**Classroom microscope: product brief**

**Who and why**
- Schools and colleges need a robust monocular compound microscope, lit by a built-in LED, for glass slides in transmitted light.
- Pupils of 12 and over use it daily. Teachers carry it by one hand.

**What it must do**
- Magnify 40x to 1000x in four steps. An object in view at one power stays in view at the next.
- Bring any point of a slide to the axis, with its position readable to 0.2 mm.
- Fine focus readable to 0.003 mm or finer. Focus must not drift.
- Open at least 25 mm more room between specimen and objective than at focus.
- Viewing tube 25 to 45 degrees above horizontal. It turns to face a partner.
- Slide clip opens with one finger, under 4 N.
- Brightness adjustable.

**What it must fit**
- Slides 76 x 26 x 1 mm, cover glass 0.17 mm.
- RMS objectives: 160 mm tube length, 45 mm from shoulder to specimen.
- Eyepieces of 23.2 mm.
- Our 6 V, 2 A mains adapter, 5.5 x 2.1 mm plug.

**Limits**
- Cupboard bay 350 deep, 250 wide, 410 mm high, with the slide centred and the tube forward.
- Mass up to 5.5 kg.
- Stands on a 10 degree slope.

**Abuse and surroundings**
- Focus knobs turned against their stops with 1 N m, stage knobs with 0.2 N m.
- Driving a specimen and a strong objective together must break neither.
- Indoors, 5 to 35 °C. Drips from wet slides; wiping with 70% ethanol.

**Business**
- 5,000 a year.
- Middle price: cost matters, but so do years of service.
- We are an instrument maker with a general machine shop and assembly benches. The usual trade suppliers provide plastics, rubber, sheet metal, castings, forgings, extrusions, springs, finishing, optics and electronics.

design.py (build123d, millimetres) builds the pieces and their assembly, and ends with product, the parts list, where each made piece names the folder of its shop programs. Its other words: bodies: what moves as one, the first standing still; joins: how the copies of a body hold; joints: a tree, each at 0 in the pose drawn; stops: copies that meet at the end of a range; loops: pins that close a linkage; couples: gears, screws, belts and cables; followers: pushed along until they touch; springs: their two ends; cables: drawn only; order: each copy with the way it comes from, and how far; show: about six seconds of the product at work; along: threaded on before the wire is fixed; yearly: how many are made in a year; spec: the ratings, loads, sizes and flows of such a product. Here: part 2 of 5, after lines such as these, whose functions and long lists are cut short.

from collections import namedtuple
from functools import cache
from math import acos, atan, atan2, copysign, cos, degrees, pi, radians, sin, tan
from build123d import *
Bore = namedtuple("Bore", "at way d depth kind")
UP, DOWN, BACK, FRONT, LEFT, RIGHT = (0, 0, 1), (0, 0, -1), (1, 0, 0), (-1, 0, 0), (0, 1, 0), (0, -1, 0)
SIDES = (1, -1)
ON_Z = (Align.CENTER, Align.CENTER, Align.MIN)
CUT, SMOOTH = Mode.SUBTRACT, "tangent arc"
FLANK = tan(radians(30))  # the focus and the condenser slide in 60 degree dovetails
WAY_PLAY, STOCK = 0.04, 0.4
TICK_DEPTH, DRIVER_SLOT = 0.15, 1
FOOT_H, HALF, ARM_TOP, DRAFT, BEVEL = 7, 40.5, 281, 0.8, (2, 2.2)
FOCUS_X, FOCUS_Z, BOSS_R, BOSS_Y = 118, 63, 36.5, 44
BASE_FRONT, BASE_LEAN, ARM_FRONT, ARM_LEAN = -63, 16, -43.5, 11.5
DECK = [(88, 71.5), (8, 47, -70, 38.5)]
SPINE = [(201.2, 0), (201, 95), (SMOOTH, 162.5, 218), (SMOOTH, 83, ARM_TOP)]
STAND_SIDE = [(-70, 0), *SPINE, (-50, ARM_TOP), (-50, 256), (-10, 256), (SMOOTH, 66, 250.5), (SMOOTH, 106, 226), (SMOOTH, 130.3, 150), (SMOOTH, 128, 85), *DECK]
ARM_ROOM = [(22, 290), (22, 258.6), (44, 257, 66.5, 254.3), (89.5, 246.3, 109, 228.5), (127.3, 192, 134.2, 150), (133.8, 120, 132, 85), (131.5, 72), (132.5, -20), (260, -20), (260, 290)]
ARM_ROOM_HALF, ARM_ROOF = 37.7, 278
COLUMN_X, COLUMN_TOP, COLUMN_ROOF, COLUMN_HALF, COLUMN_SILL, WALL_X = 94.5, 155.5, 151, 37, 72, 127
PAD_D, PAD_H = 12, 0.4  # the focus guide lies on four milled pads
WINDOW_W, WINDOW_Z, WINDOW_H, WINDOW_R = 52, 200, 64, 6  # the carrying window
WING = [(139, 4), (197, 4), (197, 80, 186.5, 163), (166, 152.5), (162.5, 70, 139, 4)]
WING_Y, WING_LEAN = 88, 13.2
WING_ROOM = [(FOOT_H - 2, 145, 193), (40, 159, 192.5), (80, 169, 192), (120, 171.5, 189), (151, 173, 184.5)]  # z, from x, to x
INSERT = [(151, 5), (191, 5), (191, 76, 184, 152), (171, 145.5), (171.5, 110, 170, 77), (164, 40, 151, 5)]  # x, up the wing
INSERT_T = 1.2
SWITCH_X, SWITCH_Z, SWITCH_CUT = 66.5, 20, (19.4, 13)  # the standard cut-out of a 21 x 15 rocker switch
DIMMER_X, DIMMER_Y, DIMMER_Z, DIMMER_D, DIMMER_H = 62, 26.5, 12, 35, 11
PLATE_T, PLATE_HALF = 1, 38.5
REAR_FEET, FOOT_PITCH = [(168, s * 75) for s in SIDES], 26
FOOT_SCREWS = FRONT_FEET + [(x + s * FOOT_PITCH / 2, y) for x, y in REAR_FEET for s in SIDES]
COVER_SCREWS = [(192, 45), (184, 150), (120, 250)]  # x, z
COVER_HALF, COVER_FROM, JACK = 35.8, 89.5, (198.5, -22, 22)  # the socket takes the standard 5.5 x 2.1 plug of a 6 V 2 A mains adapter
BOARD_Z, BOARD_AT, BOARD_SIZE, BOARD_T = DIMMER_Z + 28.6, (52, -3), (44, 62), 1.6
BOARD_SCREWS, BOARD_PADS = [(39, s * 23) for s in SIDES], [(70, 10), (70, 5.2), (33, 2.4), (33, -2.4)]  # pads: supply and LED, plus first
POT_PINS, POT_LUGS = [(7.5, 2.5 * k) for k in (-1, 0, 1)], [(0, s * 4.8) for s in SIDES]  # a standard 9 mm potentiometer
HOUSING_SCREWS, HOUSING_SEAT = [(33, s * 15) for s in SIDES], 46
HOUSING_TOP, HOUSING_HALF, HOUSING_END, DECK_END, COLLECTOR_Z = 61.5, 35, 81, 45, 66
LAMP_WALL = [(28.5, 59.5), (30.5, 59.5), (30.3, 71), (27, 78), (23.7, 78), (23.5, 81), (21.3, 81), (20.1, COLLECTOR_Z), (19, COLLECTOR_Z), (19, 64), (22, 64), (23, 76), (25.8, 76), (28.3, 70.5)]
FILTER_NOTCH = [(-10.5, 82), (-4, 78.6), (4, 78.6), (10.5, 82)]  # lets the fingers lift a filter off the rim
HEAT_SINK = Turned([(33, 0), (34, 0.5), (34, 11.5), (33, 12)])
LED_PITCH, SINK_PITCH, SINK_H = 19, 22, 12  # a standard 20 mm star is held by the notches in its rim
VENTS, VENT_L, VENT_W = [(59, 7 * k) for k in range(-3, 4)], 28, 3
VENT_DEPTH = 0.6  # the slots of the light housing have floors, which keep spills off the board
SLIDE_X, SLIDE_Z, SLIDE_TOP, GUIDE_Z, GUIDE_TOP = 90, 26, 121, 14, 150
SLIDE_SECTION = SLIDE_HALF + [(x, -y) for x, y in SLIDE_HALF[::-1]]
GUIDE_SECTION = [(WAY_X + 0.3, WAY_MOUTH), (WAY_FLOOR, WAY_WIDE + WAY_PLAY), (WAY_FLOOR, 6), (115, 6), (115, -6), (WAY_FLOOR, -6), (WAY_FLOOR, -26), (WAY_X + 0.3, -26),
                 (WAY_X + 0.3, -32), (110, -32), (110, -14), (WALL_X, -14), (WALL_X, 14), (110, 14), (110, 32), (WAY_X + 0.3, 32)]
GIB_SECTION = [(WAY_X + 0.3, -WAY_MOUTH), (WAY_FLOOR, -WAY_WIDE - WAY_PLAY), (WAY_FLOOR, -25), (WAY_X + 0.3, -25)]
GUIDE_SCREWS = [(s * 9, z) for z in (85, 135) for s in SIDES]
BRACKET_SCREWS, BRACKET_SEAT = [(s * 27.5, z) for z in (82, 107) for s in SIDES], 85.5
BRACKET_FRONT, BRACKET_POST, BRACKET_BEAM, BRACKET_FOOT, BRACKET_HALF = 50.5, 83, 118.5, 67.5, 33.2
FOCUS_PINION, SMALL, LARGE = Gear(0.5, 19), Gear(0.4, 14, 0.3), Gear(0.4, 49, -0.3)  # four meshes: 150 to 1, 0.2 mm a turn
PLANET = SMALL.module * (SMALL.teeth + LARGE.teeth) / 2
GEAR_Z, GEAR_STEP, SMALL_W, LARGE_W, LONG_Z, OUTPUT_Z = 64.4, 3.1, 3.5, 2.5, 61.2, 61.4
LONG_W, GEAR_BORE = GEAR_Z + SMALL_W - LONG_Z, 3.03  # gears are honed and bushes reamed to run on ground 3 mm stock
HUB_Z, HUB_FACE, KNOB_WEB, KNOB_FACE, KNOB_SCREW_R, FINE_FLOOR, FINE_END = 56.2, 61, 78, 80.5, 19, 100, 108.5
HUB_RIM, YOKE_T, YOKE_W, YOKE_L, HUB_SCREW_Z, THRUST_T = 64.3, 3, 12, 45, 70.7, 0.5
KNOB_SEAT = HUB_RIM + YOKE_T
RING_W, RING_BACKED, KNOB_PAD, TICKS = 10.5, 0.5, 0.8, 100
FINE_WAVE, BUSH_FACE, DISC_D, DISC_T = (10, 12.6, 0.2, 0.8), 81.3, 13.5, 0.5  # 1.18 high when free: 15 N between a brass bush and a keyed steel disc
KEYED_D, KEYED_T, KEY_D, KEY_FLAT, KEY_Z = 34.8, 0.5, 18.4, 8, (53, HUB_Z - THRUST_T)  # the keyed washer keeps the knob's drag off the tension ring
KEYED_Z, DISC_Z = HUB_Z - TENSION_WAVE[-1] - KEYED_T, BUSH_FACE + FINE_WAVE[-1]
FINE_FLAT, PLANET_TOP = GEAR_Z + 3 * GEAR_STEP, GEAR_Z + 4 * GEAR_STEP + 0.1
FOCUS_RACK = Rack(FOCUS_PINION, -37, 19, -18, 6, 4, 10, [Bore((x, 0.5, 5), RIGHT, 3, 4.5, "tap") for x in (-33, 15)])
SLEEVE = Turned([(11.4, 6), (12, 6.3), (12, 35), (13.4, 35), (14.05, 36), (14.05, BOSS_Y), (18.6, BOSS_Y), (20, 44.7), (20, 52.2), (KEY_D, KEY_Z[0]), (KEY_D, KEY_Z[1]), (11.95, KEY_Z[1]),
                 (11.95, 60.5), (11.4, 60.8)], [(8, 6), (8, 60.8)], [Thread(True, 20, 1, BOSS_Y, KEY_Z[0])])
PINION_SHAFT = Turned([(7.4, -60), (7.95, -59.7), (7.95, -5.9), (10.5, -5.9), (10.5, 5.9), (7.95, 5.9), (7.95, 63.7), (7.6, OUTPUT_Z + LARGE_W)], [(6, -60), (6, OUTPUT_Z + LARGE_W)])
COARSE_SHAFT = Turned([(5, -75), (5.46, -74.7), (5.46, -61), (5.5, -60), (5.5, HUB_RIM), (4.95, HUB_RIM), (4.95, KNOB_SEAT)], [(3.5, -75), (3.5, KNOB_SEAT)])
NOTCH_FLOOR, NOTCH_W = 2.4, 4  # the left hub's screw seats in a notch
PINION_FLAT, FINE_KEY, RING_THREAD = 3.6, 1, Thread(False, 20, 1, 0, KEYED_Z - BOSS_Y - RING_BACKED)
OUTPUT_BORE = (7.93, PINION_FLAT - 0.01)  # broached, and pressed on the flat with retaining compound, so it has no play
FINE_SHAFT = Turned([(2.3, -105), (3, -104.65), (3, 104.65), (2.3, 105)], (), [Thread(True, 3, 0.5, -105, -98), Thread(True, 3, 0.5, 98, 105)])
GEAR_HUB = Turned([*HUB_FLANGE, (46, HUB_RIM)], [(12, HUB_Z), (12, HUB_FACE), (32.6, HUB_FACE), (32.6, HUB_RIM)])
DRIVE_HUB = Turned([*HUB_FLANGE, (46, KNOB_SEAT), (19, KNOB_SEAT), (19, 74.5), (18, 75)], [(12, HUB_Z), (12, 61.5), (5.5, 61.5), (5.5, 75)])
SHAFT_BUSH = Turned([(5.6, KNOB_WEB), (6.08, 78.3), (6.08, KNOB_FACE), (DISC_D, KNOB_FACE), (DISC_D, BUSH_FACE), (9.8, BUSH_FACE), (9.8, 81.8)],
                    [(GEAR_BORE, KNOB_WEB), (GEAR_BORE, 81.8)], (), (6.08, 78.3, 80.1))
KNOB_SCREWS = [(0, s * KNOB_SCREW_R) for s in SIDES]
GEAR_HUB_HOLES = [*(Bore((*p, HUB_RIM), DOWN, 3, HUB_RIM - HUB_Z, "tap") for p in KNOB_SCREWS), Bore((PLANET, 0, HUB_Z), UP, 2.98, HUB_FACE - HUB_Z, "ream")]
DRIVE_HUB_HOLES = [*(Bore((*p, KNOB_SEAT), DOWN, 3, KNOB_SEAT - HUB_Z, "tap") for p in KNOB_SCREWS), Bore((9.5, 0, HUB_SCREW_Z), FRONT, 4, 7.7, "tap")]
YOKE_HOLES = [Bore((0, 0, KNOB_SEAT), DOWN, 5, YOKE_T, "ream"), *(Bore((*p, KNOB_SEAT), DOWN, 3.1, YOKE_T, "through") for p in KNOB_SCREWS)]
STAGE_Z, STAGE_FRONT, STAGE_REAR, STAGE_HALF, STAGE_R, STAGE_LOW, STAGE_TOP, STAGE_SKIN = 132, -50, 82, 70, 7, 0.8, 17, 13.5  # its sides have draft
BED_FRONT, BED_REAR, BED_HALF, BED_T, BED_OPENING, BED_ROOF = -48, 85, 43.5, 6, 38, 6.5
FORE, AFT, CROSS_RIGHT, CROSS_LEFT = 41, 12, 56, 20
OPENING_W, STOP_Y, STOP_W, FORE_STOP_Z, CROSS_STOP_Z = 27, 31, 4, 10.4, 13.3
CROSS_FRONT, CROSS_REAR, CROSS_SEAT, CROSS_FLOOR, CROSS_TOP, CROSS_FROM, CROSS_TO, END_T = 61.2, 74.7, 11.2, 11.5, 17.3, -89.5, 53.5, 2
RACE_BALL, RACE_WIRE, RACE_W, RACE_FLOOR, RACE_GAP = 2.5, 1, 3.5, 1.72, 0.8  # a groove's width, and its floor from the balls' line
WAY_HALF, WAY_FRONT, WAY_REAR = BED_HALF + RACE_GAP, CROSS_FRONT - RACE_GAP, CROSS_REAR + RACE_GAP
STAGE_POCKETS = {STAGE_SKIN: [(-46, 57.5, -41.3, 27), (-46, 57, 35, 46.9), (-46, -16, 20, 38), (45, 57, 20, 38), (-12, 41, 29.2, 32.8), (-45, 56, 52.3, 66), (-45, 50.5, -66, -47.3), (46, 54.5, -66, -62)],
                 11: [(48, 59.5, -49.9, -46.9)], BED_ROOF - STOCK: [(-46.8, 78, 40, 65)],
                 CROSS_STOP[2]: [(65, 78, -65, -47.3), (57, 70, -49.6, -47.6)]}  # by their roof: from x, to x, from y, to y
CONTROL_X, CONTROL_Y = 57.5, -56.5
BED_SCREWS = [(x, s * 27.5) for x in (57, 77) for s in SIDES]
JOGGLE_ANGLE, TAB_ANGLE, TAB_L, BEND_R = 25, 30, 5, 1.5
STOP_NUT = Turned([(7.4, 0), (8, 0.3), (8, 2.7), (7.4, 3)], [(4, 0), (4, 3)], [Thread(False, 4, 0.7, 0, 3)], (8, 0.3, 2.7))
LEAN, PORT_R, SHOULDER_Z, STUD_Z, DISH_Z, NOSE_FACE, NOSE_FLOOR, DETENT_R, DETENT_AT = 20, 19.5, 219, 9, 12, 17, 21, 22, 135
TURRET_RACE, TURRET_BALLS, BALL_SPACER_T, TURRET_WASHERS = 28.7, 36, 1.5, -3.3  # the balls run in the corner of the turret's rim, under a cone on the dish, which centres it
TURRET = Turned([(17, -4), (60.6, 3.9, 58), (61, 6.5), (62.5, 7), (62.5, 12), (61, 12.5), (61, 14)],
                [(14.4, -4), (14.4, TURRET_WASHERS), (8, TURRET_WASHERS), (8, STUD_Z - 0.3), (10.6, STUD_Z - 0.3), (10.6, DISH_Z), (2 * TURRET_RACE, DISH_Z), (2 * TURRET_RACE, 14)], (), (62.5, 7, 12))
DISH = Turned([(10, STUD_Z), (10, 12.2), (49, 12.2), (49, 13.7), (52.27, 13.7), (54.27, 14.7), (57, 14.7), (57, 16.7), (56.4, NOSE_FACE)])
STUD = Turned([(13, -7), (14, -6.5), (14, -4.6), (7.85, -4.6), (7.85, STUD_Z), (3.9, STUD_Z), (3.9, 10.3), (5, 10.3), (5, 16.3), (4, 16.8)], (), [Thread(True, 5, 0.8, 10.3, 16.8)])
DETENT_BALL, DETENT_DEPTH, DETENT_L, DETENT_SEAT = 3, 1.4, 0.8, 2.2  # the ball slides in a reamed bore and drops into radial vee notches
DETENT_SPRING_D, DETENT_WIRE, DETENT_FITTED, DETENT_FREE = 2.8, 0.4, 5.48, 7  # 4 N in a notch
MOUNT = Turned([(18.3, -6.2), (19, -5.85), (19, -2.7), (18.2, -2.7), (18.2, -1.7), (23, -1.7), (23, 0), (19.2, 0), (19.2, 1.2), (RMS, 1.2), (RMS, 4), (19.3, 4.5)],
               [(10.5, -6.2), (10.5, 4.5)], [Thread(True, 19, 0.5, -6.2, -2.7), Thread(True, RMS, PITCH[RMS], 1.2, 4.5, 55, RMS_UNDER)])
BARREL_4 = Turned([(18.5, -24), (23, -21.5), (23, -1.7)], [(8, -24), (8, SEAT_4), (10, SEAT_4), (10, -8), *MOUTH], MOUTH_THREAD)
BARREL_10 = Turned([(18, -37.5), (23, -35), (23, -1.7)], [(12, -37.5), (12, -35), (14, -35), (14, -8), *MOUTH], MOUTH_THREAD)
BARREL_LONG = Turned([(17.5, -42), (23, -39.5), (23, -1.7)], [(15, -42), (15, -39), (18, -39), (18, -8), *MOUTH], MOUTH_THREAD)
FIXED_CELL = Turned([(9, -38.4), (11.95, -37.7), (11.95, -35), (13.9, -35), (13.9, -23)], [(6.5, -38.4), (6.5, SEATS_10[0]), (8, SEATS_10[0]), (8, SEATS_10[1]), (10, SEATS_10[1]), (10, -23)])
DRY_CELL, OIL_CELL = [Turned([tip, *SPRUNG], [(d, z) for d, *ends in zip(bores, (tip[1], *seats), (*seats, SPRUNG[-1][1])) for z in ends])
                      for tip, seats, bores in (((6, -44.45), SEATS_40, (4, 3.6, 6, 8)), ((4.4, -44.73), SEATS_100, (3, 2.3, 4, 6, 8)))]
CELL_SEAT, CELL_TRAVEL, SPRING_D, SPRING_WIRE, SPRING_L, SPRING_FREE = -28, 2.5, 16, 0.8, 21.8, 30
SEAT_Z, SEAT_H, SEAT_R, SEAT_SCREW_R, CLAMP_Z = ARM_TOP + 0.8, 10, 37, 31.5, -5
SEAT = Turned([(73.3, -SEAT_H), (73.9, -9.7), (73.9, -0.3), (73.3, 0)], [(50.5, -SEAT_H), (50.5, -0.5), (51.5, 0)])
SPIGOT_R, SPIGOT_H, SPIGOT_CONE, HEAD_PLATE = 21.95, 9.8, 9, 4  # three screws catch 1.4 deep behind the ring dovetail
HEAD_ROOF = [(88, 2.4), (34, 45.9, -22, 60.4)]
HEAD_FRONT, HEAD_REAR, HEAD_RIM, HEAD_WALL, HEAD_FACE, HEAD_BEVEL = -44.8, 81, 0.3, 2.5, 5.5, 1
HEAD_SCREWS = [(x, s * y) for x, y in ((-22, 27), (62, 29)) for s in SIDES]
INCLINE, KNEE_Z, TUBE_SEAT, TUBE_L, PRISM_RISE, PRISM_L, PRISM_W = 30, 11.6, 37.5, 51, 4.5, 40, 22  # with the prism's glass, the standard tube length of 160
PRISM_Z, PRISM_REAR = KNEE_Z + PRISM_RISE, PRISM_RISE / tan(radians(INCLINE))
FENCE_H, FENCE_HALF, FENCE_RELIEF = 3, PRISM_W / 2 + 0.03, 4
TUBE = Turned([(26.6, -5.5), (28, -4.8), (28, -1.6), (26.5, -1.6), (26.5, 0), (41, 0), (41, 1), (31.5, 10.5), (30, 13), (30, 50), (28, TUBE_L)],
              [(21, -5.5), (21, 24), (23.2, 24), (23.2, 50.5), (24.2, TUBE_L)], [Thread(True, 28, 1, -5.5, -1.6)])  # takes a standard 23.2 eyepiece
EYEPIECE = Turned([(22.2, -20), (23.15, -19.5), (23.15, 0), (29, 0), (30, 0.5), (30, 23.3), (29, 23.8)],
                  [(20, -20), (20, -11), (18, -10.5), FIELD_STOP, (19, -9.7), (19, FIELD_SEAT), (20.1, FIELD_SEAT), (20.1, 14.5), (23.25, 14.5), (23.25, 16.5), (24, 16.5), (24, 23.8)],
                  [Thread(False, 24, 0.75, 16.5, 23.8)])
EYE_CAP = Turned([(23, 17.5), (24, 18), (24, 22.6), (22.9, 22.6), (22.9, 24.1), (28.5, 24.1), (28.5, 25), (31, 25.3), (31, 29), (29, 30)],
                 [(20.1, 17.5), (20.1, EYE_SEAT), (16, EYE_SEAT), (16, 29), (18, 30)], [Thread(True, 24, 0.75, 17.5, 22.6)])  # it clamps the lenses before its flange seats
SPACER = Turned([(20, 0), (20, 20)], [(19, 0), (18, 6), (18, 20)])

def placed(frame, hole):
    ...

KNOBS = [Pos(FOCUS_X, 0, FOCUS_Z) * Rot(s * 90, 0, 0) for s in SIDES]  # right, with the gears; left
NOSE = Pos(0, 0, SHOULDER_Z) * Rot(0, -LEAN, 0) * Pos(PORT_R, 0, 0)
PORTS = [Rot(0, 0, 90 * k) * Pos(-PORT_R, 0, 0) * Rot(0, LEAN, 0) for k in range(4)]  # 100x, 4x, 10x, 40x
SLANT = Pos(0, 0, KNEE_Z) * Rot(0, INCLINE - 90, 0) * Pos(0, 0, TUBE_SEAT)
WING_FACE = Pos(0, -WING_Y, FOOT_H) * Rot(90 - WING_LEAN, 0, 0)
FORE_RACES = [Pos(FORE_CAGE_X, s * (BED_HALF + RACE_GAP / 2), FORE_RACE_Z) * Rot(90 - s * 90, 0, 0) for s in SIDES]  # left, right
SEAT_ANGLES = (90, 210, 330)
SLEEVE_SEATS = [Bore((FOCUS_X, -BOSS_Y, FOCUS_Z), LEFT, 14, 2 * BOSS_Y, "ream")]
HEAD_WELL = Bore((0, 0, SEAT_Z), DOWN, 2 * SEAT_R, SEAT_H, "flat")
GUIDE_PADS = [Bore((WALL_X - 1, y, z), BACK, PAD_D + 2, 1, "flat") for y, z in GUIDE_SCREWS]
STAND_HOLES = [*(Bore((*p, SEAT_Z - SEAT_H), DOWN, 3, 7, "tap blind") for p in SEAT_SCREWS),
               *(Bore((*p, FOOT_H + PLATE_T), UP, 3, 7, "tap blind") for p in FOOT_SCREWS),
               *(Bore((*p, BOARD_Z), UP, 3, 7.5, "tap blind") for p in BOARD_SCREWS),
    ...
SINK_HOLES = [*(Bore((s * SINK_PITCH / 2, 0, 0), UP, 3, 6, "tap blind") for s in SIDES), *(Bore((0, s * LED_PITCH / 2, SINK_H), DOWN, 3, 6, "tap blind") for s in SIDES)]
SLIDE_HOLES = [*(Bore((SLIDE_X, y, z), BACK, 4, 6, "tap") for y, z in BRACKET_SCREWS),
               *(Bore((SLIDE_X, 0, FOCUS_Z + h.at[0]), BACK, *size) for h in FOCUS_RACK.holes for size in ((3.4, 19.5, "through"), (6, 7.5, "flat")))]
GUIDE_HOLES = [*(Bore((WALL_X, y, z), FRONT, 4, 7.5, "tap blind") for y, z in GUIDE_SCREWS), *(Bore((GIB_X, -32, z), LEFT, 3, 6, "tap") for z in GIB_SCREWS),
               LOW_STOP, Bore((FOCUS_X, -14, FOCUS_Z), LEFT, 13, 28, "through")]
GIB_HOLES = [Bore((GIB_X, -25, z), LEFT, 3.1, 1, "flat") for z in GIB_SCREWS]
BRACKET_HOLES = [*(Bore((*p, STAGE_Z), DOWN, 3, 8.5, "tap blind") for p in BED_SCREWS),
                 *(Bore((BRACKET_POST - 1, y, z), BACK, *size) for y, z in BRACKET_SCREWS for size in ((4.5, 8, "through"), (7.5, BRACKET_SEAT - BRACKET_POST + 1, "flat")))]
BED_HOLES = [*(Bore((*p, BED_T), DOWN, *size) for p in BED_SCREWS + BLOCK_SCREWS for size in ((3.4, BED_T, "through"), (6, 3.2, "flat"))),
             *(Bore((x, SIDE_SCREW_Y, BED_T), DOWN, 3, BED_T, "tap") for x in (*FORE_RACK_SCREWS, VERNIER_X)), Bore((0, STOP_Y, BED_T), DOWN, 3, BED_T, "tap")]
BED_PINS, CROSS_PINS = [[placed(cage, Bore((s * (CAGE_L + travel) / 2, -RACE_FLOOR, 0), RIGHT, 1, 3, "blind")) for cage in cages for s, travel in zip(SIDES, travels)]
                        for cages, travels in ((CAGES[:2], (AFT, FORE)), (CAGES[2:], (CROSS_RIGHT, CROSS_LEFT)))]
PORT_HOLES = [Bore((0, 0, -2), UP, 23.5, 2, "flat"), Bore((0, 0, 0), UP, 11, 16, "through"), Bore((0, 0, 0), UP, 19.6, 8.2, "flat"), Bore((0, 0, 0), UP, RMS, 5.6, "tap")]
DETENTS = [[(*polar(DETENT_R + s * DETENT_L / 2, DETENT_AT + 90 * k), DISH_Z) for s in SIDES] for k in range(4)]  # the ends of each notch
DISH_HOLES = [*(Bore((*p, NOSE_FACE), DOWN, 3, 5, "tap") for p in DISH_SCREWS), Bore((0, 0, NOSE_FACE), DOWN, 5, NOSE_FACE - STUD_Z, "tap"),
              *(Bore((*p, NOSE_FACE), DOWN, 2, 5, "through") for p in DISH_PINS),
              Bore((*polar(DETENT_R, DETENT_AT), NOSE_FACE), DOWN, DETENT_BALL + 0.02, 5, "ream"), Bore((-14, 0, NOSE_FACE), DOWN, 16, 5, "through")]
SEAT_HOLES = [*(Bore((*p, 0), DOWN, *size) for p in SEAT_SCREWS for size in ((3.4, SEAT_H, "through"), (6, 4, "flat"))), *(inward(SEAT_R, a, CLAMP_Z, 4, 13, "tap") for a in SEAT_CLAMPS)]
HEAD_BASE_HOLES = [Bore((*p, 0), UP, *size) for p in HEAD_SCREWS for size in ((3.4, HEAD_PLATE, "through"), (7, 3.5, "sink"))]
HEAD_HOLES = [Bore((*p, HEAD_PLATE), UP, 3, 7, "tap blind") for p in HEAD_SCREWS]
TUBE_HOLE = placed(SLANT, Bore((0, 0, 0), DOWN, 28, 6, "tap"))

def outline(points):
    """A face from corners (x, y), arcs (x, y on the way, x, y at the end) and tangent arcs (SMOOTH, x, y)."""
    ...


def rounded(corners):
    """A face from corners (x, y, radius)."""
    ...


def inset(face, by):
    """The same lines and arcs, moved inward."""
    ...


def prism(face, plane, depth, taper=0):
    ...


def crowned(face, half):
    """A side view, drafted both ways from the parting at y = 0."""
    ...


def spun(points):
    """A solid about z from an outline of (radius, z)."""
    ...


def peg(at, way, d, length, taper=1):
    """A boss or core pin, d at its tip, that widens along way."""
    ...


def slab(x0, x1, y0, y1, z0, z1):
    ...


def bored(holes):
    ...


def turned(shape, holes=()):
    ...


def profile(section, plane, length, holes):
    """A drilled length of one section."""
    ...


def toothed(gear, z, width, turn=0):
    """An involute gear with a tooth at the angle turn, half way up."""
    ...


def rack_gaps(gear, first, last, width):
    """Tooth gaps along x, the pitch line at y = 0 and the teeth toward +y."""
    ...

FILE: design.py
def racked(rack):
    with BuildPart() as part:
        with Locations((rack.start, -rack.height)):
            Box(rack.end - rack.start, rack.height + rack.gear.module, rack.width, align=Align.MIN)
        add(rack_gaps(rack.gear, rack.first, rack.last, rack.width), mode=CUT)
        add(bored(rack.holes), mode=CUT)
    return part.part


def flutes(angles, r, start, end):
    """Round grip grooves; start and end are (radius, z) of their floor."""
    a, b = Vector(start[0] + r, 0, start[1]), Vector(end[0] + r, 0, end[1])
    return [Rot(0, 0, angle) * Solid.make_cylinder(r, (b - a).length, Plane(a, x_dir=(0, 1, 0), z_dir=b - a)) for angle in angles]


def tick_length(k):
    return 3.5 if k % 5 == 0 else 2.2


def ticks(scale, place):
    """Vee grooves that start on the x axis and run toward +y."""
    first, pitch, count = scale
    vee = Plane.XZ * outline([(0, -TICK_DEPTH), (TICK_DEPTH, 0), (-TICK_DEPTH, 0)])
    return [place * Solid.extrude(Pos(first + k * pitch, 0) * vee, (0, tick_length(k), 0)) for k in range(count)]


def dee(d, flat, z, length):
    """A hole with a flat at +x."""
    with BuildPart() as part:
        with BuildSketch(Plane.XY.offset(z)):
            Circle(d / 2)
            split(bisect_by=Plane.YZ.offset(flat), keep=Keep.BOTTOM)
        extrude(amount=length)
    return part.part


def folded(x, y0, y1, t, moves):
    """A strip that leaves a sheet toward -x, through (bend upward in degrees, straight length); and the place of its end."""
    place, section = Pos(x, 0, 0), Plane.YZ * outline([(y0, 0), (y1, 0), (y1, t), (y0, t)])
    with BuildPart() as part:
        for angle, length in moves:
            centre = BEND_R + t if angle > 0 else -BEND_R
            add(place * Solid.revolve(section, abs(angle), Axis((0, 0, centre), (0, angle, 0))))
            place = place * Pos(0, 0, centre) * Rot(0, angle, 0) * Pos(0, 0, -centre)
            add(place * Solid.extrude(section, (-length, 0, 0)))
            place = place * Pos(-length, 0, 0)
    return part.part, place


# ---- Stand and covers

def nosed(front, half, rear):
    """A plan with a round front."""
    return outline([(rear, -half), (rear, half), (front + half, half), (front, 0, front + half, -half)])


def plate_plan(play=0):
    with BuildSketch() as plan:
        add(nosed(BASE_FRONT + HALF - PLATE_HALF + 0.5 - play, PLATE_HALF + play, 198.2 + 12 * play))
        with Locations((169.5, 0)):
            RectangleRounded(47 + 2 * play, 171 + 2 * play, 3)
    return plan.face()


def window(wall=0):
    """The carrying window, which narrows toward the front."""
    with BuildSketch() as mouth:
        RectangleRounded(WINDOW_H + 4 + 2 * wall, WINDOW_W + 4 + 2 * wall, WINDOW_R + 2 + wall)
    return prism(mouth.face(), Plane((240, 0, WINDOW_Z), x_dir=UP, z_dir=FRONT), 150, 1)


def cover_bay(floor, play=0):
    """The rear cover lies between the arm's side walls."""
    half = COVER_HALF + play
    return prism(outline([(-half, floor), (half, floor), (half, 290), (-half, 290)]), Plane.YZ.offset(COVER_FROM - play), 170, -DRAFT)


@cache
def arm_core():
    """The room behind the arm's front wall."""
    grow = 60 * tan(radians(DRAFT))
    mouth = rounded([(y * (ARM_ROOM_HALF + grow), z, 5) for y, z in ((-1, -15), (1, -15), (1, ARM_ROOF + grow), (-1, ARM_ROOF + grow))])
    with BuildPart() as core:
        add(prism(mouth, Plane((260, 0, 0), x_dir=RIGHT, z_dir=FRONT), 240, DRAFT))
        extrude(Plane.XZ * outline(ARM_ROOM), 50, both=True, mode=Mode.INTERSECT)
        Cylinder(SEAT_R + 2.5, ARM_TOP, rotation=(0, 0, 180), align=ON_Z, mode=CUT)
        add([peg((x, 0, z), FRONT, 6, 70, DRAFT) for x, z in COVER_SCREWS], mode=CUT)
        add([peg((137, y, z), FRONT, 8.5, 8, 3) for y, z in GUIDE_SCREWS], mode=CUT)
        add([window(), cover_bay(ARM_ROOF - 8, 0.2)])
    return core.part


@cache
def base_core():
    """The rooms in the base and the wings."""
    with BuildPart() as core:
        loft([Pos(0, 0, z) * nosed(BASE_FRONT + 3.2 + (z - FOOT_H) * tan(radians(BASE_LEAN)), half, rear) for z, half, rear in ((5, 37.6, 128.7), (COLUMN_SILL + 2, 36.5, 127.5))], ruled=True)
        extrude(Plane.XZ * Pos(0, -3.5) * outline([(-70, 0), (140, 0), (140, 90), (88, 90), *DECK]), 50, both=True, mode=Mode.INTERSECT)
        add(prism(outline([(DECK_END, -36), (92, -36), (92, 36), (DECK_END, 36)]), Plane.XY.offset(48), COLUMN_SILL + 2 - 48, 1))
        add(peg((0, 0, 52), DOWN, 40, 20, 2))
        for s in SIDES:
            reach = lambda z: WING_Y - 3.8 - (z - FOOT_H) * tan(radians(WING_LEAN))
            root = lambda z: HALF + (z - 5) * tan(radians(0.6))
            loft([Pos(0, 0, z) * outline([(a, s * root(z)), (b, s * root(z)), (b, s * reach(z)), (a, s * reach(z))]) for z, a, b in WING_ROOM], ruled=True)
        bosses = [oblong(x - 3.2, x + 3.2, *sorted((y - copysign(3.2, y), copysign(WING_Y, y))), 2.5) for x, y in FOOT_SCREWS]  # each runs out to the wall
        add([prism(boss, Plane.XY.offset(FOOT_H + PLATE_T), 65, -1) for boss in bosses], mode=CUT)
        add([peg((*p, BOARD_Z), UP, 6.5, 16, 2) for p in BOARD_SCREWS] + [peg((*p, HOUSING_SEAT), UP, 7, 8, 2) for p in HOUSING_SCREWS], mode=CUT)
        add(prism(plate_plan(0.3), Plane.XY.offset(4), FOOT_H + PLATE_T - 4))
    return core.part


@cache
def column_core():
    """The room for the focus guide, open to the front."""
    grow = (COLUMN_X + 100) * tan(radians(1))
    mouth = rounded([(y * (COLUMN_HALF - 3 + grow), z, 5.5) for y, z in ((-1, COLUMN_SILL - grow), (1, COLUMN_SILL - grow), (1, COLUMN_ROOF + grow), (-1, COLUMN_ROOF + grow))])
    with BuildPart() as core:
        add(prism(mouth, Plane.YZ.offset(-100), WALL_X + PAD_H + 100, 1))
        add([peg((WALL_X - STOCK, y, z), BACK, PAD_D, 2, 20) for y, z in GUIDE_SCREWS], mode=CUT)
    return core.part


@cache
def head_core():
    """The well under the head, down to the nosepiece's floor and its light hole."""
    with BuildPart() as core:
        add(peg((0, 0, 259), UP, 2 * SEAT_R - 0.5, 50, 1.5))
        loft([NOSE * Pos(-3, 0, NOSE_FLOOR) * Face(Wire.make_circle(24)), Pos(4.2, 0, 259.2) * Face(Wire.make_ellipse(32.3, 30.5))], ruled=True)
        add(peg((0, 0, 228), UP, 15, 25, 2))
        boss = prism(oblong(SEAT_SCREW_R - 3, SEAT_R + 4, -3, 3, 2.8), Plane.XY.offset(SEAT_Z - SEAT_H + STOCK), -25, -1.5)
        add([Rot(0, 0, a) * boss for a in SEAT_ANGLES], mode=CUT)
    return core.part


def inlay(play=0):
    """A wing's insert, or with play its recess."""
    with BuildPart() as part:
        with BuildSketch(mode=Mode.PRIVATE) as plan:
            add(outline(INSERT))
            fillet([plan.vertices().sort_by_distance((*p[-2:], 0))[0] for p in INSERT[:4]], 1.5)
        loft([Pos(0, 0, z) * inset(plan.face(), -play - z * tan(radians(15))) for z in (-INSERT_T, play)], ruled=True)
    return part.part


@cache
def stand_body():
    """The outside of the stand."""
    with BuildPart() as wing:
        add(prism(outline(WING), Plane.XZ.offset(HALF - 2), WING_Y - HALF + 4, 2.5))
        split(bisect_by=Plane(WING_FACE), keep=Keep.BOTTOM)
        split(bisect_by=Plane.XY.offset(FOOT_H), keep=Keep.TOP)
        fillet([e for e in wing.edges() if e.center().Z > FOOT_H + 1 and e.center().Y < -HALF], 1.5)
        add(WING_FACE * inlay(0.15), mode=CUT)
    with BuildPart() as body:
        lean = (HALF - BEVEL[0]) * tan(radians(DRAFT))
        loft([Plane.XZ.offset(y) * inset(outline(STAND_SIDE), by) for y, by in ((0, 0), (HALF - BEVEL[0], lean), (HALF, lean + BEVEL[1]))], ruled=True)
        with BuildPart(mode=Mode.INTERSECT):
            extrude(Pos(0, 0, FOOT_H) * nosed(BASE_FRONT, HALF + 0.1, 260), 150, dir=(sin(radians(BASE_LEAN)), 0, cos(radians(BASE_LEAN))))
            extrude(Pos(0, 0, ARM_TOP + 1) * nosed(ARM_FRONT, HALF + 0.1, 260), 150, dir=(sin(radians(ARM_LEAN)), 0, -cos(radians(ARM_LEAN))))
        bevel = Solid.revolve(Plane.XZ * outline([(2.8 - HALF, -1.1), (-3 - HALF, -1.1), (-3 - HALF, 5.3)]), 90, Axis.Z)  # round both noses
        add([Pos(2.3, 0, 256.5) * bevel, Pos(-3, 0, ARM_TOP - 0.5) * bevel.mirror(Plane.XY), Pos(-13.3, 0, 42.5) * Rot(0, -5.4, 0) * bevel.mirror(Plane.XY)], mode=CUT)
        add(prism(rounded([(COLUMN_X, 80, 0), (133, 80, 0), (133, COLUMN_TOP, 0), (COLUMN_X, COLUMN_TOP, 2)]), Plane.XZ, COLUMN_HALF, DRAFT))
        add(KNOBS[0] * spun([(0, 0), (BOSS_R + 0.6, 0), (BOSS_R, HALF - 2), (BOSS_R - 0.6, HALF - 0.6, BOSS_R - 2, HALF), (28.5, HALF), (28, BOSS_Y - 1), (12.5, BOSS_Y - 1), (12, BOSS_Y + STOCK), (0, BOSS_Y + STOCK)]))
        add(wing.part)
        mirror(about=Plane.XZ)
        loft([NOSE * Pos(0, 0, NOSE_FACE - 0.2) * Face(Wire.make_circle(31)), Pos(5.5, 0, 258) * Face(Wire.make_ellipse(38.5, 33.5))], ruled=True)
        add(NOSE * spun([(0, NOSE_FACE - 0.8), (2, NOSE_FACE - 0.8), (30.8, NOSE_FACE - 0.2), (0, NOSE_FACE - 0.2)]))
    return body.part


def stand_windows():
    """The switch's cut-out and recess, the dimmer's window and the notch for the head's clamp screw."""
    with BuildPart() as cuts:
        with Locations((SWITCH_X, -HALF, SWITCH_Z)):
            Box(SWITCH_CUT[0], 9, SWITCH_CUT[1])
            Box(22, 2, 16)
        with Locations((DIMMER_X, HALF, DIMMER_Z + DIMMER_H / 2)):
            Box(29.5, 9, DIMMER_H + 2.5)
        with BuildSketch(Plane.XZ.offset(HALF + 1)):
            with Locations((0, SEAT_Z)):
                SlotCenterToCenter(-2 * CLAMP_Z, 9.5, rotation=90)
        extrude(amount=-7, taper=2)
    return cuts.part


@cache
def stand_casting():
    with BuildPart() as casting:
        add(stand_body())
        for core in (arm_core(), base_core(), column_core(), head_core(), stand_windows()):
            add(core, mode=CUT)
    return casting.part


def make_stand():
    with BuildPart() as stand:
        add(stand_casting())
        with Locations(*[frame * Pos(0, 0, BOSS_Y) for frame in KNOBS]):
            Cylinder(14, 1, align=ON_Z, mode=CUT)
        with BuildSketch(Plane(NOSE * Rot(90, 0, 0))):  # the nosepiece's seat
            with Locations((-4.5, NOSE_FACE - 10)):
                SlotCenterToCenter(71, 20)
        extrude(amount=HALF, both=True, mode=CUT)
        add(bored([HEAD_WELL, *GUIDE_PADS]), mode=CUT)
        add(bored(SLEEVE_SEATS + STAND_HOLES), mode=CUT)
    return stand.part


def behind(grow):
    """All that lies within the stand's back curve, grown by so much."""
    with BuildPart() as part:
        with BuildSketch(Plane.XZ):
            add(outline([(0, 0), *SPINE, (0, ARM_TOP)]))
            offset(amount=grow, kind=Kind.INTERSECTION)
        extrude(amount=100, both=True)
    return part.part


def make_rear_cover():
    with BuildPart() as cover:
        add(cover_bay(FOOT_H))
        split(bisect_by=Plane.XY.offset(FOOT_H), keep=Keep.TOP)
        add(behind(-2.5), mode=CUT)
        with BuildPart():  # the window's lining
            add(window(2))
            extrude(Pos(0.4, 0, 0) * (Plane.XZ * outline(ARM_ROOM)), 50, both=True, mode=Mode.INTERSECT)
        add([peg((x, 0, z), BACK, 10.5, 30) for x, z in COVER_SCREWS] + [peg((JACK[0] - 2, *JACK[1:]), BACK, 17, 6)])
        add(behind(-0.5), mode=Mode.INTERSECT)
        add([window(), peg(JACK, BACK, 13, 4), *(peg((x + 2, 0, z), BACK, 6.5, 30) for x, z in COVER_SCREWS)], mode=CUT)
        add([peg((x, 0, z), BACK, 3.4, 3) for x, z in COVER_SCREWS] + [peg((JACK[0] - 2, *JACK[1:]), BACK, 8.2, 3)], mode=CUT)
    return cover.part


def make_right_insert():
    return inlay()


def make_left_insert():
    return mirror(make_right_insert(), Plane.XZ)


def make_bottom_plate():
    with BuildPart() as plate:
        with BuildSketch():
            add(plate_plan())
            with Locations(*FOOT_SCREWS, *[(s * SINK_PITCH / 2, 0) for s in SIDES]):
                Circle(1.7, mode=CUT)
            with Locations(*VENTS):
                SlotCenterToCenter(VENT_L, VENT_W, mode=CUT)
        extrude(amount=PLATE_T)
    return plate.part


def foot(length, width, screws):
    with BuildPart() as part:
        with BuildSketch(Plane.XY.offset(FOOT_H)):
            RectangleRounded(length, width, 2)
        extrude(amount=-FOOT_H, taper=5)
        add([peg((x, 0, 4), DOWN, 7, 4, 2) for x in screws] + [peg((x, 0, FOOT_H), DOWN, 3.2, 3) for x in screws], mode=CUT)
    return part.part


def make_front_foot():
    return foot(16, 16, [0])


def make_rear_foot():
    return foot(45, 18.5, [s * FOOT_PITCH / 2 for s in SIDES])


def under_housing():
    """What the light housing stands on: the deck, and behind its end a level."""
    with BuildPart() as part:
        add(crowned(outline([(-70, 0), (120, 0), (120, DECK[0][1]), *DECK]), 60))
        with Locations((DECK_END + 0.5, 0, 56)):
            Box(100, 130, 30, align=(Align.MIN, Align.CENTER, Align.MIN), mode=CUT)
    return part.part


def housing_skirt(wall):
    lean = lambda z: -32.5 - (HOUSING_TOP - z) * tan(radians(36)) + 1.25 * wall
    with BuildPart() as part:
        loft([Pos(0, 0, z) * nosed(lean(z), HOUSING_HALF - wall + grow, HOUSING_END - wall + grow) for z, grow in ((36, 0.6), (HOUSING_TOP - wall, 0))], ruled=True)
    return part.part


def make_light_housing():
    with BuildPart() as housing:
        add(housing_skirt(0))
        fillet(housing.edges().group_by(Axis.Z)[-1], 1)
        add(housing_skirt(2), mode=CUT)
        add([peg((*p, 48), UP, 6, 12) for p in HOUSING_SCREWS])
        add([peg((*p, HOUSING_TOP - 1.5), DOWN, 2.2, 12, 0.5) for p in HOUSING_SCREWS], mode=CUT)
        add(under_housing(), mode=CUT)
        with BuildSketch(Plane.XY.offset(HOUSING_TOP)):
            Circle(29)
        extrude(amount=-2, mode=CUT)
        with BuildSketch(Plane.XY.offset(HOUSING_TOP)):
            with Locations(*VENTS):
                SlotCenterToCenter(VENT_L, VENT_W)
        extrude(amount=-VENT_DEPTH, mode=CUT)
        add(spun(LAMP_WALL))
        extrude(Plane.YZ * outline(FILTER_NOTCH), HOUSING_HALF, both=True, mode=CUT)
    return housing.part


def make_heat_sink():
    return turned(HEAT_SINK, SINK_HOLES)


def make_driver_board():
    with BuildPart() as board:
        with BuildSketch():
            with Locations(BOARD_AT):
                Rectangle(*BOARD_SIZE)
            with Locations(*BOARD_SCREWS):
                Circle(1.6, mode=CUT)
            with Locations(*BOARD_PADS):
                Circle(1.15 / 2, mode=CUT)
            for places, d in ((POT_PINS, 1), (POT_LUGS, 1.8)):
                with Locations((DIMMER_X, -DIMMER_Y)), Locations(*places):
                    Circle(d / 2, mode=CUT)
        extrude(amount=BOARD_T)
    return board.part


def make_dimmer_wheel():
    r = DIMMER_D / 2
    with BuildPart() as wheel:
        add(spun([(0, 0), (r - 0.8, 0), (r - 0.2, 0.6), (r, DIMMER_H), (r - 2.1, DIMMER_H), (r - 2.3, 3), (SMOOTH, r - 3.32, 2), (6, 2), (SMOOTH, 5, 2.95), (4.8, 7.3), (0, 7.3)]))
        add(flutes(range(0, 360, 12), 1.2, (r - 0.8, -1), (r - 0.55, DIMMER_H + 1)), mode=CUT)
        add(dee(6.15, 1.58, 2, 7), mode=CUT)
    return wheel.part


# ---- Head and eyepiece

def head_plan(wall):
    r = HALF - wall
    with BuildSketch() as plan:
        add(nosed(HEAD_FRONT + wall, r, HEAD_REAR - wall))
        fillet(plan.vertices().group_by(Axis.X)[-1], 16 - wall)
    return plan.face()


@cache
def head_form(wall, front):
    """The head, smaller by wall, with its slanted face so far behind the tube's seat."""
    with BuildPart() as form:
        add(prism(head_plan(wall), Plane.XY.offset(HEAD_RIM), 70, 3))
        extrude(Plane.XZ * Pos(-0.4 * wall, -wall) * outline([(-60, -5), (88, -5), *HEAD_ROOF, (-60, HEAD_ROOF[-1][-1])]), 50, both=True, mode=Mode.INTERSECT)
        split(bisect_by=Plane(SLANT).offset(-front), keep=Keep.BOTTOM)
        fillet(form.edges().sort_by(Axis.Z)[-1], 11 - wall)
        crown = [f for f in form.faces() if f.normal_at().Z > 0.3]
        fillet([e for e in form.edges() if sum(e in f.edges() for f in crown) == 1], 5 - wall)
    return form.part


@cache
def head_casting():
    with BuildPart() as casting:
        add(head_form(0, 0))
        chamfer(casting.edges().group_by(Axis.Z)[0], HEAD_BEVEL)
        with BuildPart(mode=CUT):
            add(head_form(HEAD_WALL, HEAD_FACE))
            add([peg((*p, HEAD_PLATE), UP, 6, 50) for p in HEAD_SCREWS], mode=CUT)
            add([peg((x - 2.5, 1.12 * y, HEAD_PLATE), UP, 6, 50) for x, y in HEAD_SCREWS[:2]], mode=CUT)  # the front bosses are tied to the wall
    return casting.part


def make_head_cover():
    with BuildPart() as cover:
        add(head_casting())
        add(bored([*HEAD_HOLES, TUBE_HOLE]), mode=CUT)
    return cover.part


@cache
def head_base_casting():
    with BuildPart() as casting:
        add(prism(head_plan(HEAD_WALL + 0.3), Plane.XY, HEAD_PLATE, 3))
        split(bisect_by=Plane(SLANT).offset(-HEAD_FACE - 0.3), keep=Keep.BOTTOM)
        add(peg((0, 0, -SPIGOT_H), UP, 2 * SPIGOT_R + 0.6, SPIGOT_H, 1.5))
        add([peg((0, 0, 0), DOWN, 29, SPIGOT_H, 3), peg((0, 0, 0), UP, 17, HEAD_PLATE, 3)], mode=CUT)
        with BuildSketch(Plane.XY.offset(HEAD_PLATE)):  # the prism lies on two walls
            with Locations(*[(-9, s * (PRISM_W / 2 + 0.7)) for s in SIDES]):
                RectangleRounded(42, 6, 2)
        extrude(amount=PRISM_Z + FENCE_H - HEAD_PLATE, taper=2)
    return casting.part


def make_head_base():
    with BuildPart() as base:
        add(head_base_casting())
        for x, half in ((HEAD_FRONT, FENCE_HALF), (PRISM_REAR - FENCE_RELIEF, HALF)):  # two fences and a rear stop locate the prism
            add(slab(x, PRISM_REAR, -half, half, PRISM_Z, PRISM_Z + FENCE_H), mode=CUT)
        add(spun([(SPIGOT_R - SPIGOT_CONE * FLANK, 0), (SPIGOT_R, -SPIGOT_CONE), (SPIGOT_R, -SPIGOT_H), (25, -SPIGOT_H), (25, 0)]), mode=CUT)
        add(bored(HEAD_BASE_HOLES), mode=CUT)
    return base.part


def make_head_seat():
    return turned(SEAT, SEAT_HOLES)


def make_eyepiece_tube():
    return turned(TUBE)


def make_eyepiece_barrel():
    return turned(EYEPIECE)


def make_eyepiece_spacer():
    return turned(SPACER)


def make_eye_cap():
    return turned(EYE_CAP)


# ---- Nosepiece and objectives

def make_turret():
    with BuildPart() as turret:
        add(turned(TURRET, [placed(port, hole) for port in PORTS for hole in PORT_HOLES]))
        with BuildSketch(Plane.XY.offset(DISH_Z)):
            with PolarLocations(DETENT_R, len(DETENTS), DETENT_AT):
                SlotCenterToCenter(DETENT_L, 2 * DETENT_DEPTH + 0.06)
        extrude(amount=-DETENT_DEPTH, taper=45, mode=CUT)
    return turret.part


def make_ball_spacer():
    with BuildPart() as spacer:
        with BuildSketch():
            Circle(TURRET_RACE - 0.3)
            Circle(24.8, mode=CUT)
            with PolarLocations(TURRET_RACE, TURRET_BALLS):
                SlotCenterToCenter(RACE_BALL, RACE_BALL + 0.3, mode=CUT)
        extrude(amount=BALL_SPACER_T)
    return spacer.part


def make_detent_spring():
    return ring(DETENT_SPRING_D - 2 * DETENT_WIRE, DETENT_SPRING_D, DETENT_FITTED)


def make_dish():
    return turned(DISH, DISH_HOLES)


def slotted(shape, z):
    """A turned screw with a driver's slot in its end at z."""
    with BuildPart() as part:
        add(turned(shape))
        with Locations((0, 0, z)):
            Box(20, DRIVER_SLOT, 2 * DRIVER_SLOT, mode=CUT)
    return part.part


def make_turret_stud():
    return slotted(STUD, STUD.outside[0][1])


def make_objective_mount():
    return turned(MOUNT)


def make_short_barrel():
    return turned(BARREL_4)


def make_middle_barrel():
    return turned(BARREL_10)


def make_long_barrel():
    return turned(BARREL_LONG)


def make_fixed_cell():
    return turned(FIXED_CELL)


def make_dry_cell():
    return turned(DRY_CELL)


def make_oil_cell():
    return turned(OIL_CELL)


def make_cell_spring():
    return ring(SPRING_D - 2 * SPRING_WIRE, SPRING_D, SPRING_L)


# ---- Focus

def make_focus_guide():
    return profile(GUIDE_SECTION, Plane.XY.offset(GUIDE_Z), GUIDE_TOP - GUIDE_Z, GUIDE_HOLES)


def make_focus_slide():
    return profile(SLIDE_SECTION, Plane.XY.offset(SLIDE_Z), SLIDE_TOP - SLIDE_Z, SLIDE_HOLES)


def make_gib():
    return profile(GIB_SECTION, Plane.XY.offset(SLIDE_Z), GUIDE_TOP - SLIDE_Z, GIB_HOLES)

def make_focus_rack():
    return racked(FOCUS_RACK)


def make_stop_nut():
    return turned(STOP_NUT)


def make_focus_sleeve():
    with BuildPart() as sleeve:
        add(turned(SLEEVE))
        with Locations(*[(s * (KEY_FLAT + 2), 0, KEY_Z[0]) for s in SIDES]):
            Box(4, KEY_D, 4, align=ON_Z, mode=CUT)
    return sleeve.part


def make_keyed_washer():
    with BuildPart() as washer:
        with BuildSketch():
            Circle(KEYED_D / 2)
            with BuildSketch(mode=CUT):
                Circle(KEY_D / 2 + 0.15)
                Rectangle(2 * KEY_FLAT + 0.25, KEYED_D, mode=Mode.INTERSECT)
        extrude(amount=KEYED_T)
    return washer.part


def pinion(shape, gear, turn):
    """A turned piece with teeth on its largest diameter."""
    d = max(p[0] for p in shape.outside)
    z0, z1 = [p[1] for p in shape.outside if p[0] == d]
    with BuildPart() as part:
        add(turned(shape))
        with BuildPart(mode=CUT):
            add(peg((0, 0, z0), UP, d + 2, z1 - z0))
            add(toothed(gear, z0, z1 - z0, turn), mode=CUT)
    return part.part


def flatted(shaft, x, start):
    """A shaft with a flat at each end."""
    with BuildPart() as part:
        add(shaft)
        with Locations(*[(x + 5, 0, s * (start + 25)) for s in SIDES]):
            Box(10, 10, 50, mode=CUT)
    return part.part


def make_focus_pinion():
    return flatted(pinion(PINION_SHAFT, FOCUS_PINION, 180), PINION_FLAT, OUTPUT_Z)


def make_fine_shaft():
    return flatted(turned(FINE_SHAFT), FINE_KEY, FINE_FLAT)


def make_gear_hub():
    return turned(GEAR_HUB, GEAR_HUB_HOLES)


def make_drive_hub():
    return turned(DRIVE_HUB, DRIVE_HUB_HOLES)


def make_coarse_shaft():
    with BuildPart() as shaft:
        add(turned(COARSE_SHAFT))
        with Locations((NOTCH_FLOOR + 1, 0, -HUB_SCREW_Z)):
            Box(2, 6, NOTCH_W, mode=CUT)
    return shaft.part


def make_yoke():
    with BuildPart() as yoke:
        with Locations((0, 0, HUB_RIM)):
            Box(YOKE_W, YOKE_L, YOKE_T, align=ON_Z)
        add(bored(YOKE_HOLES), mode=CUT)
    return yoke.part


def make_shaft_bush():
    return turned(SHAFT_BUSH)


def cluster(small_w, bore):
    """A small and a large gear in one."""
    with BuildPart() as gear:
        add([toothed(SMALL, 0, small_w, 180 / SMALL.teeth), toothed(LARGE, small_w, LARGE_W)])
        Cylinder(bore / 2, 20, mode=CUT)
    return gear.part


def make_stepped_gear():
    return cluster(SMALL_W, GEAR_BORE)


def make_long_gear():
    return cluster(LONG_W, GEAR_BORE)


def make_input_gear():
    with BuildPart() as gear:
        add(toothed(SMALL, 0, KNOB_WEB - FINE_FLAT - 0.2))
        add(dee(3.04, FINE_KEY + 0.02, 0, 6), mode=CUT)
    return gear.part


def make_output_gear(stock=0):
    with BuildPart() as gear:
        add(toothed(LARGE, 0, LARGE_W))
        add(dee(OUTPUT_BORE[0] - 2 * stock, OUTPUT_BORE[1] - stock, 0, LARGE_W), mode=CUT)
    return gear.part


def make_friction_disc():
    with BuildPart() as disc:
        Cylinder(DISC_D / 2, DISC_T, align=ON_Z)
        add(dee(3.1, FINE_KEY + 0.05, 0, DISC_T), mode=CUT)
    return disc.part


def make_tension_ring():
    with BuildPart() as part:
        add(spun([(10, 0), (12.6, 0), (12.8, 6.7), (SMOOTH, 13.82, 7.7), (25.2, 7.7), (SMOOTH, 26.2, 6.73), (26.4, 0), (28.75, 0), (28.55, 9.7), (27.8, RING_W),
                  (KEYED_D / 2 + 0.3, RING_W), (KEYED_D / 2 + 0.2, RING_THREAD.z1), (10, RING_THREAD.z1)]))
        add(flutes([a + 10 * k for a in (35, 155, 275) for k in range(7)], 2.5, (27.95, 3), (27.8, RING_W + 1)), mode=CUT)
    return part.part


def make_coarse_knob():
    with BuildPart() as knob:
        add(spun([(3, KNOB_WEB), (24.7, KNOB_WEB), (SMOOTH, 25.7, KNOB_WEB - 0.98), (26.2, 57), (28.75, 57), (28.1, 83), (27.1, 84), (25.5, 84), (25.3, KNOB_FACE), (3, KNOB_FACE)]))
        add(flutes(range(0, 360, 18), 3, (27.7, 62), (27.2, 85)), mode=CUT)
        add([peg((*p, KNOB_SEAT), UP, 6.5, KNOB_WEB - KNOB_SEAT) for p in KNOB_SCREWS] + [peg((PLANET, 0, PLANET_TOP), UP, 6, 2)])
        add([peg((*p, KNOB_FACE + KNOB_PAD), DOWN, 6.5, KNOB_PAD) for p in KNOB_SCREWS])
        add([peg((*p, KNOB_SEAT), UP, 3.3, 15, 0.6) for p in KNOB_SCREWS], mode=CUT)
        with Locations((PLANET, 0, KNOB_WEB)):  # the planet pin locates the knob, and so the fine shaft's bush
            Cylinder(1.5, 6, mode=CUT)
        with Locations((0, 0, 84)), PolarLocations(26.5, 4, 45):  # index marks for the fine scale
            Box(3, 0.6, 0.6, mode=CUT)
    return knob.part


@cache
def make_fine_knob():
    with BuildPart() as knob:
        add(spun([(1.8, DISC_Z + DISC_T), (3.5, DISC_Z + DISC_T), (3.8, FINE_FLOOR - 2), (13, FINE_FLOOR - 2), (14.2, 87.3), (22.6, 83.3), (25, 83.3), (24.9, 84.5), (16.5, 88.5),
                  (14.6, 107.7), (13.8, FINE_END), (12.3, FINE_END), (12.2, FINE_END - 1.5), (11.5, FINE_END - 1.5), (11.4, FINE_FLOOR), (0, FINE_FLOOR), (0, 93), (1.6, 93)]))
        add(flutes(range(0, 360, 18), 1.6, (15.6, 90.5), (13.75, 109)), mode=CUT)
        add(dee(3.04, FINE_KEY + 0.02, 92, 9), mode=CUT)
    return knob.part


def make_dial_knob():
    with BuildPart() as knob:
        add(make_fine_knob())
        for k in range(5):
            with Locations(*[Rot(0, 0, 360 / TICKS * n) * Pos(24.9, 0, 84.5) * Rot(0, 25.5, 0) for n in range(k, TICKS, 5)]):
                Box(2 * tick_length(k) + 1.5, 0.3, 0.4, mode=CUT)
    return knob.part


def make_knob_cap():
    return spun([(0, 0), (12.1, 0), (12.05, 1.3), (7, 1.65, 2, 1.8), (0, 1.8)])


def bracket_block(front, rear, half, floor, taper=DRAFT):
    return prism(oblong(front, rear, -half, half, 1.5), Plane.XY.offset(STAGE_Z + STOCK), floor - STAGE_Z - STOCK, taper)


def bracket_casting():
    """A hollow beam under the stage, a flanged post on the slide and a rib between them."""
    rear = SLIDE_X + 1.2
    with BuildPart() as casting:
        add(bracket_block(BRACKET_FRONT + 0.3, SLIDE_X, 2.6, BRACKET_FOOT + 0.3))
        split(bisect_by=Plane((BRACKET_POST + 1, 0, BRACKET_FOOT), z_dir=(BRACKET_BEAM - BRACKET_FOOT, 0, BRACKET_POST - BRACKET_FRONT)), keep=Keep.TOP)
        add([bracket_block(BRACKET_FRONT, rear, BRACKET_HALF, BRACKET_BEAM), bracket_block(BRACKET_POST, COLUMN_X - 0.6, BRACKET_HALF, SLIDE_TOP - STOCK)])
        add([bracket_block(BRACKET_POST - 0.2, rear, 23.7, BRACKET_FOOT), bracket_block(BRACKET_SEAT - 1.1, rear, BRACKET_HALF, BRACKET_FOOT)])
        with BuildPart(mode=CUT) as room:
            add(bracket_block(BRACKET_FRONT + 2.5, rear, BRACKET_HALF - 2.5, SLIDE_TOP + 2.2, 3.2))
            fillet(room.edges().group_by(Axis.Z)[0], 0.8)
            add([bracket_block(x - 6, x + 3.2, 4.5, BRACKET_BEAM, -3.2).translate((0, 1.05 * y, 0)) for x, y in BED_SCREWS], mode=CUT)
    return casting.part


def make_stage_bracket():
    with BuildPart() as bracket:
        add(bracket_casting())
        split(bisect_by=Plane.XY.offset(STAGE_Z), keep=Keep.BOTTOM)
        with Locations((SLIDE_X, 0, SLIDE_TOP)):
            Box(10, 80, 80, align=(Align.MIN, Align.CENTER, Align.MAX), mode=CUT)
        add(bored(BRACKET_HOLES), mode=CUT)
    return bracket.part


# ---- Stage

def race_grooves(races):
    return [race * slab(-100, 100, -RACE_FLOOR, RACE_FLOOR, -RACE_W / 2, RACE_W / 2) for race in races]


def make_stage_bed():
    with BuildPart() as bed:
        add(slab(BED_FRONT, BED_REAR, -BED_HALF, BED_HALF, 0, BED_T))
        add(race_grooves(FORE_RACES), mode=CUT)
        add(bored([*BED_HOLES, *BED_PINS, Bore((0, 0, BED_T), DOWN, BED_OPENING, BED_T, "through")]), mode=CUT)
    return bed.part


def oblong(x0, x1, y0, y1, r):
    return rounded([(x0, y0, r), (x1, y0, r), (x1, y1, r), (x0, y1, r)])


def stage_channel():
    """The cast channel for the bed."""
    return prism(outline([(-44, 0), (44, 0), (43.7, BED_ROOF - STOCK), (-43.7, BED_ROOF - STOCK)]), Plane.YZ.offset(STAGE_FRONT - 50), 250)


@cache
def stage_casting():
    with BuildPart() as casting:
        add(prism(oblong(STAGE_FRONT, STAGE_REAR, -STAGE_HALF, STAGE_HALF, STAGE_R), Plane.XY.offset(STAGE_LOW), STAGE_TOP + STOCK - STAGE_LOW, 1.2))
        add(stage_channel(), mode=CUT)
        add([prism(oblong(*p, 1), Plane.XY.offset(STAGE_LOW), roof - STAGE_LOW, 3) for roof, plans in STAGE_POCKETS.items() for p in plans], mode=CUT)
        add(prism(oblong(WAY_FRONT + 0.3, 100, -80, 80, 2), Plane.XY.offset(STAGE_TOP + STOCK), CROSS_SEAT - STAGE_TOP, 3), mode=CUT)
        add(peg((CONTROL_X, CONTROL_Y, 10.6), DOWN, 8.2, 10, 3), mode=CUT)
        with BuildSketch(Plane.XY.offset(STAGE_SKIN)):
            SlotCenterPoint(((FORE - AFT) / 2, 0), (FORE, 0), OPENING_W + 0.4)
        extrude(amount=4, taper=3, mode=CUT)
    return casting.part
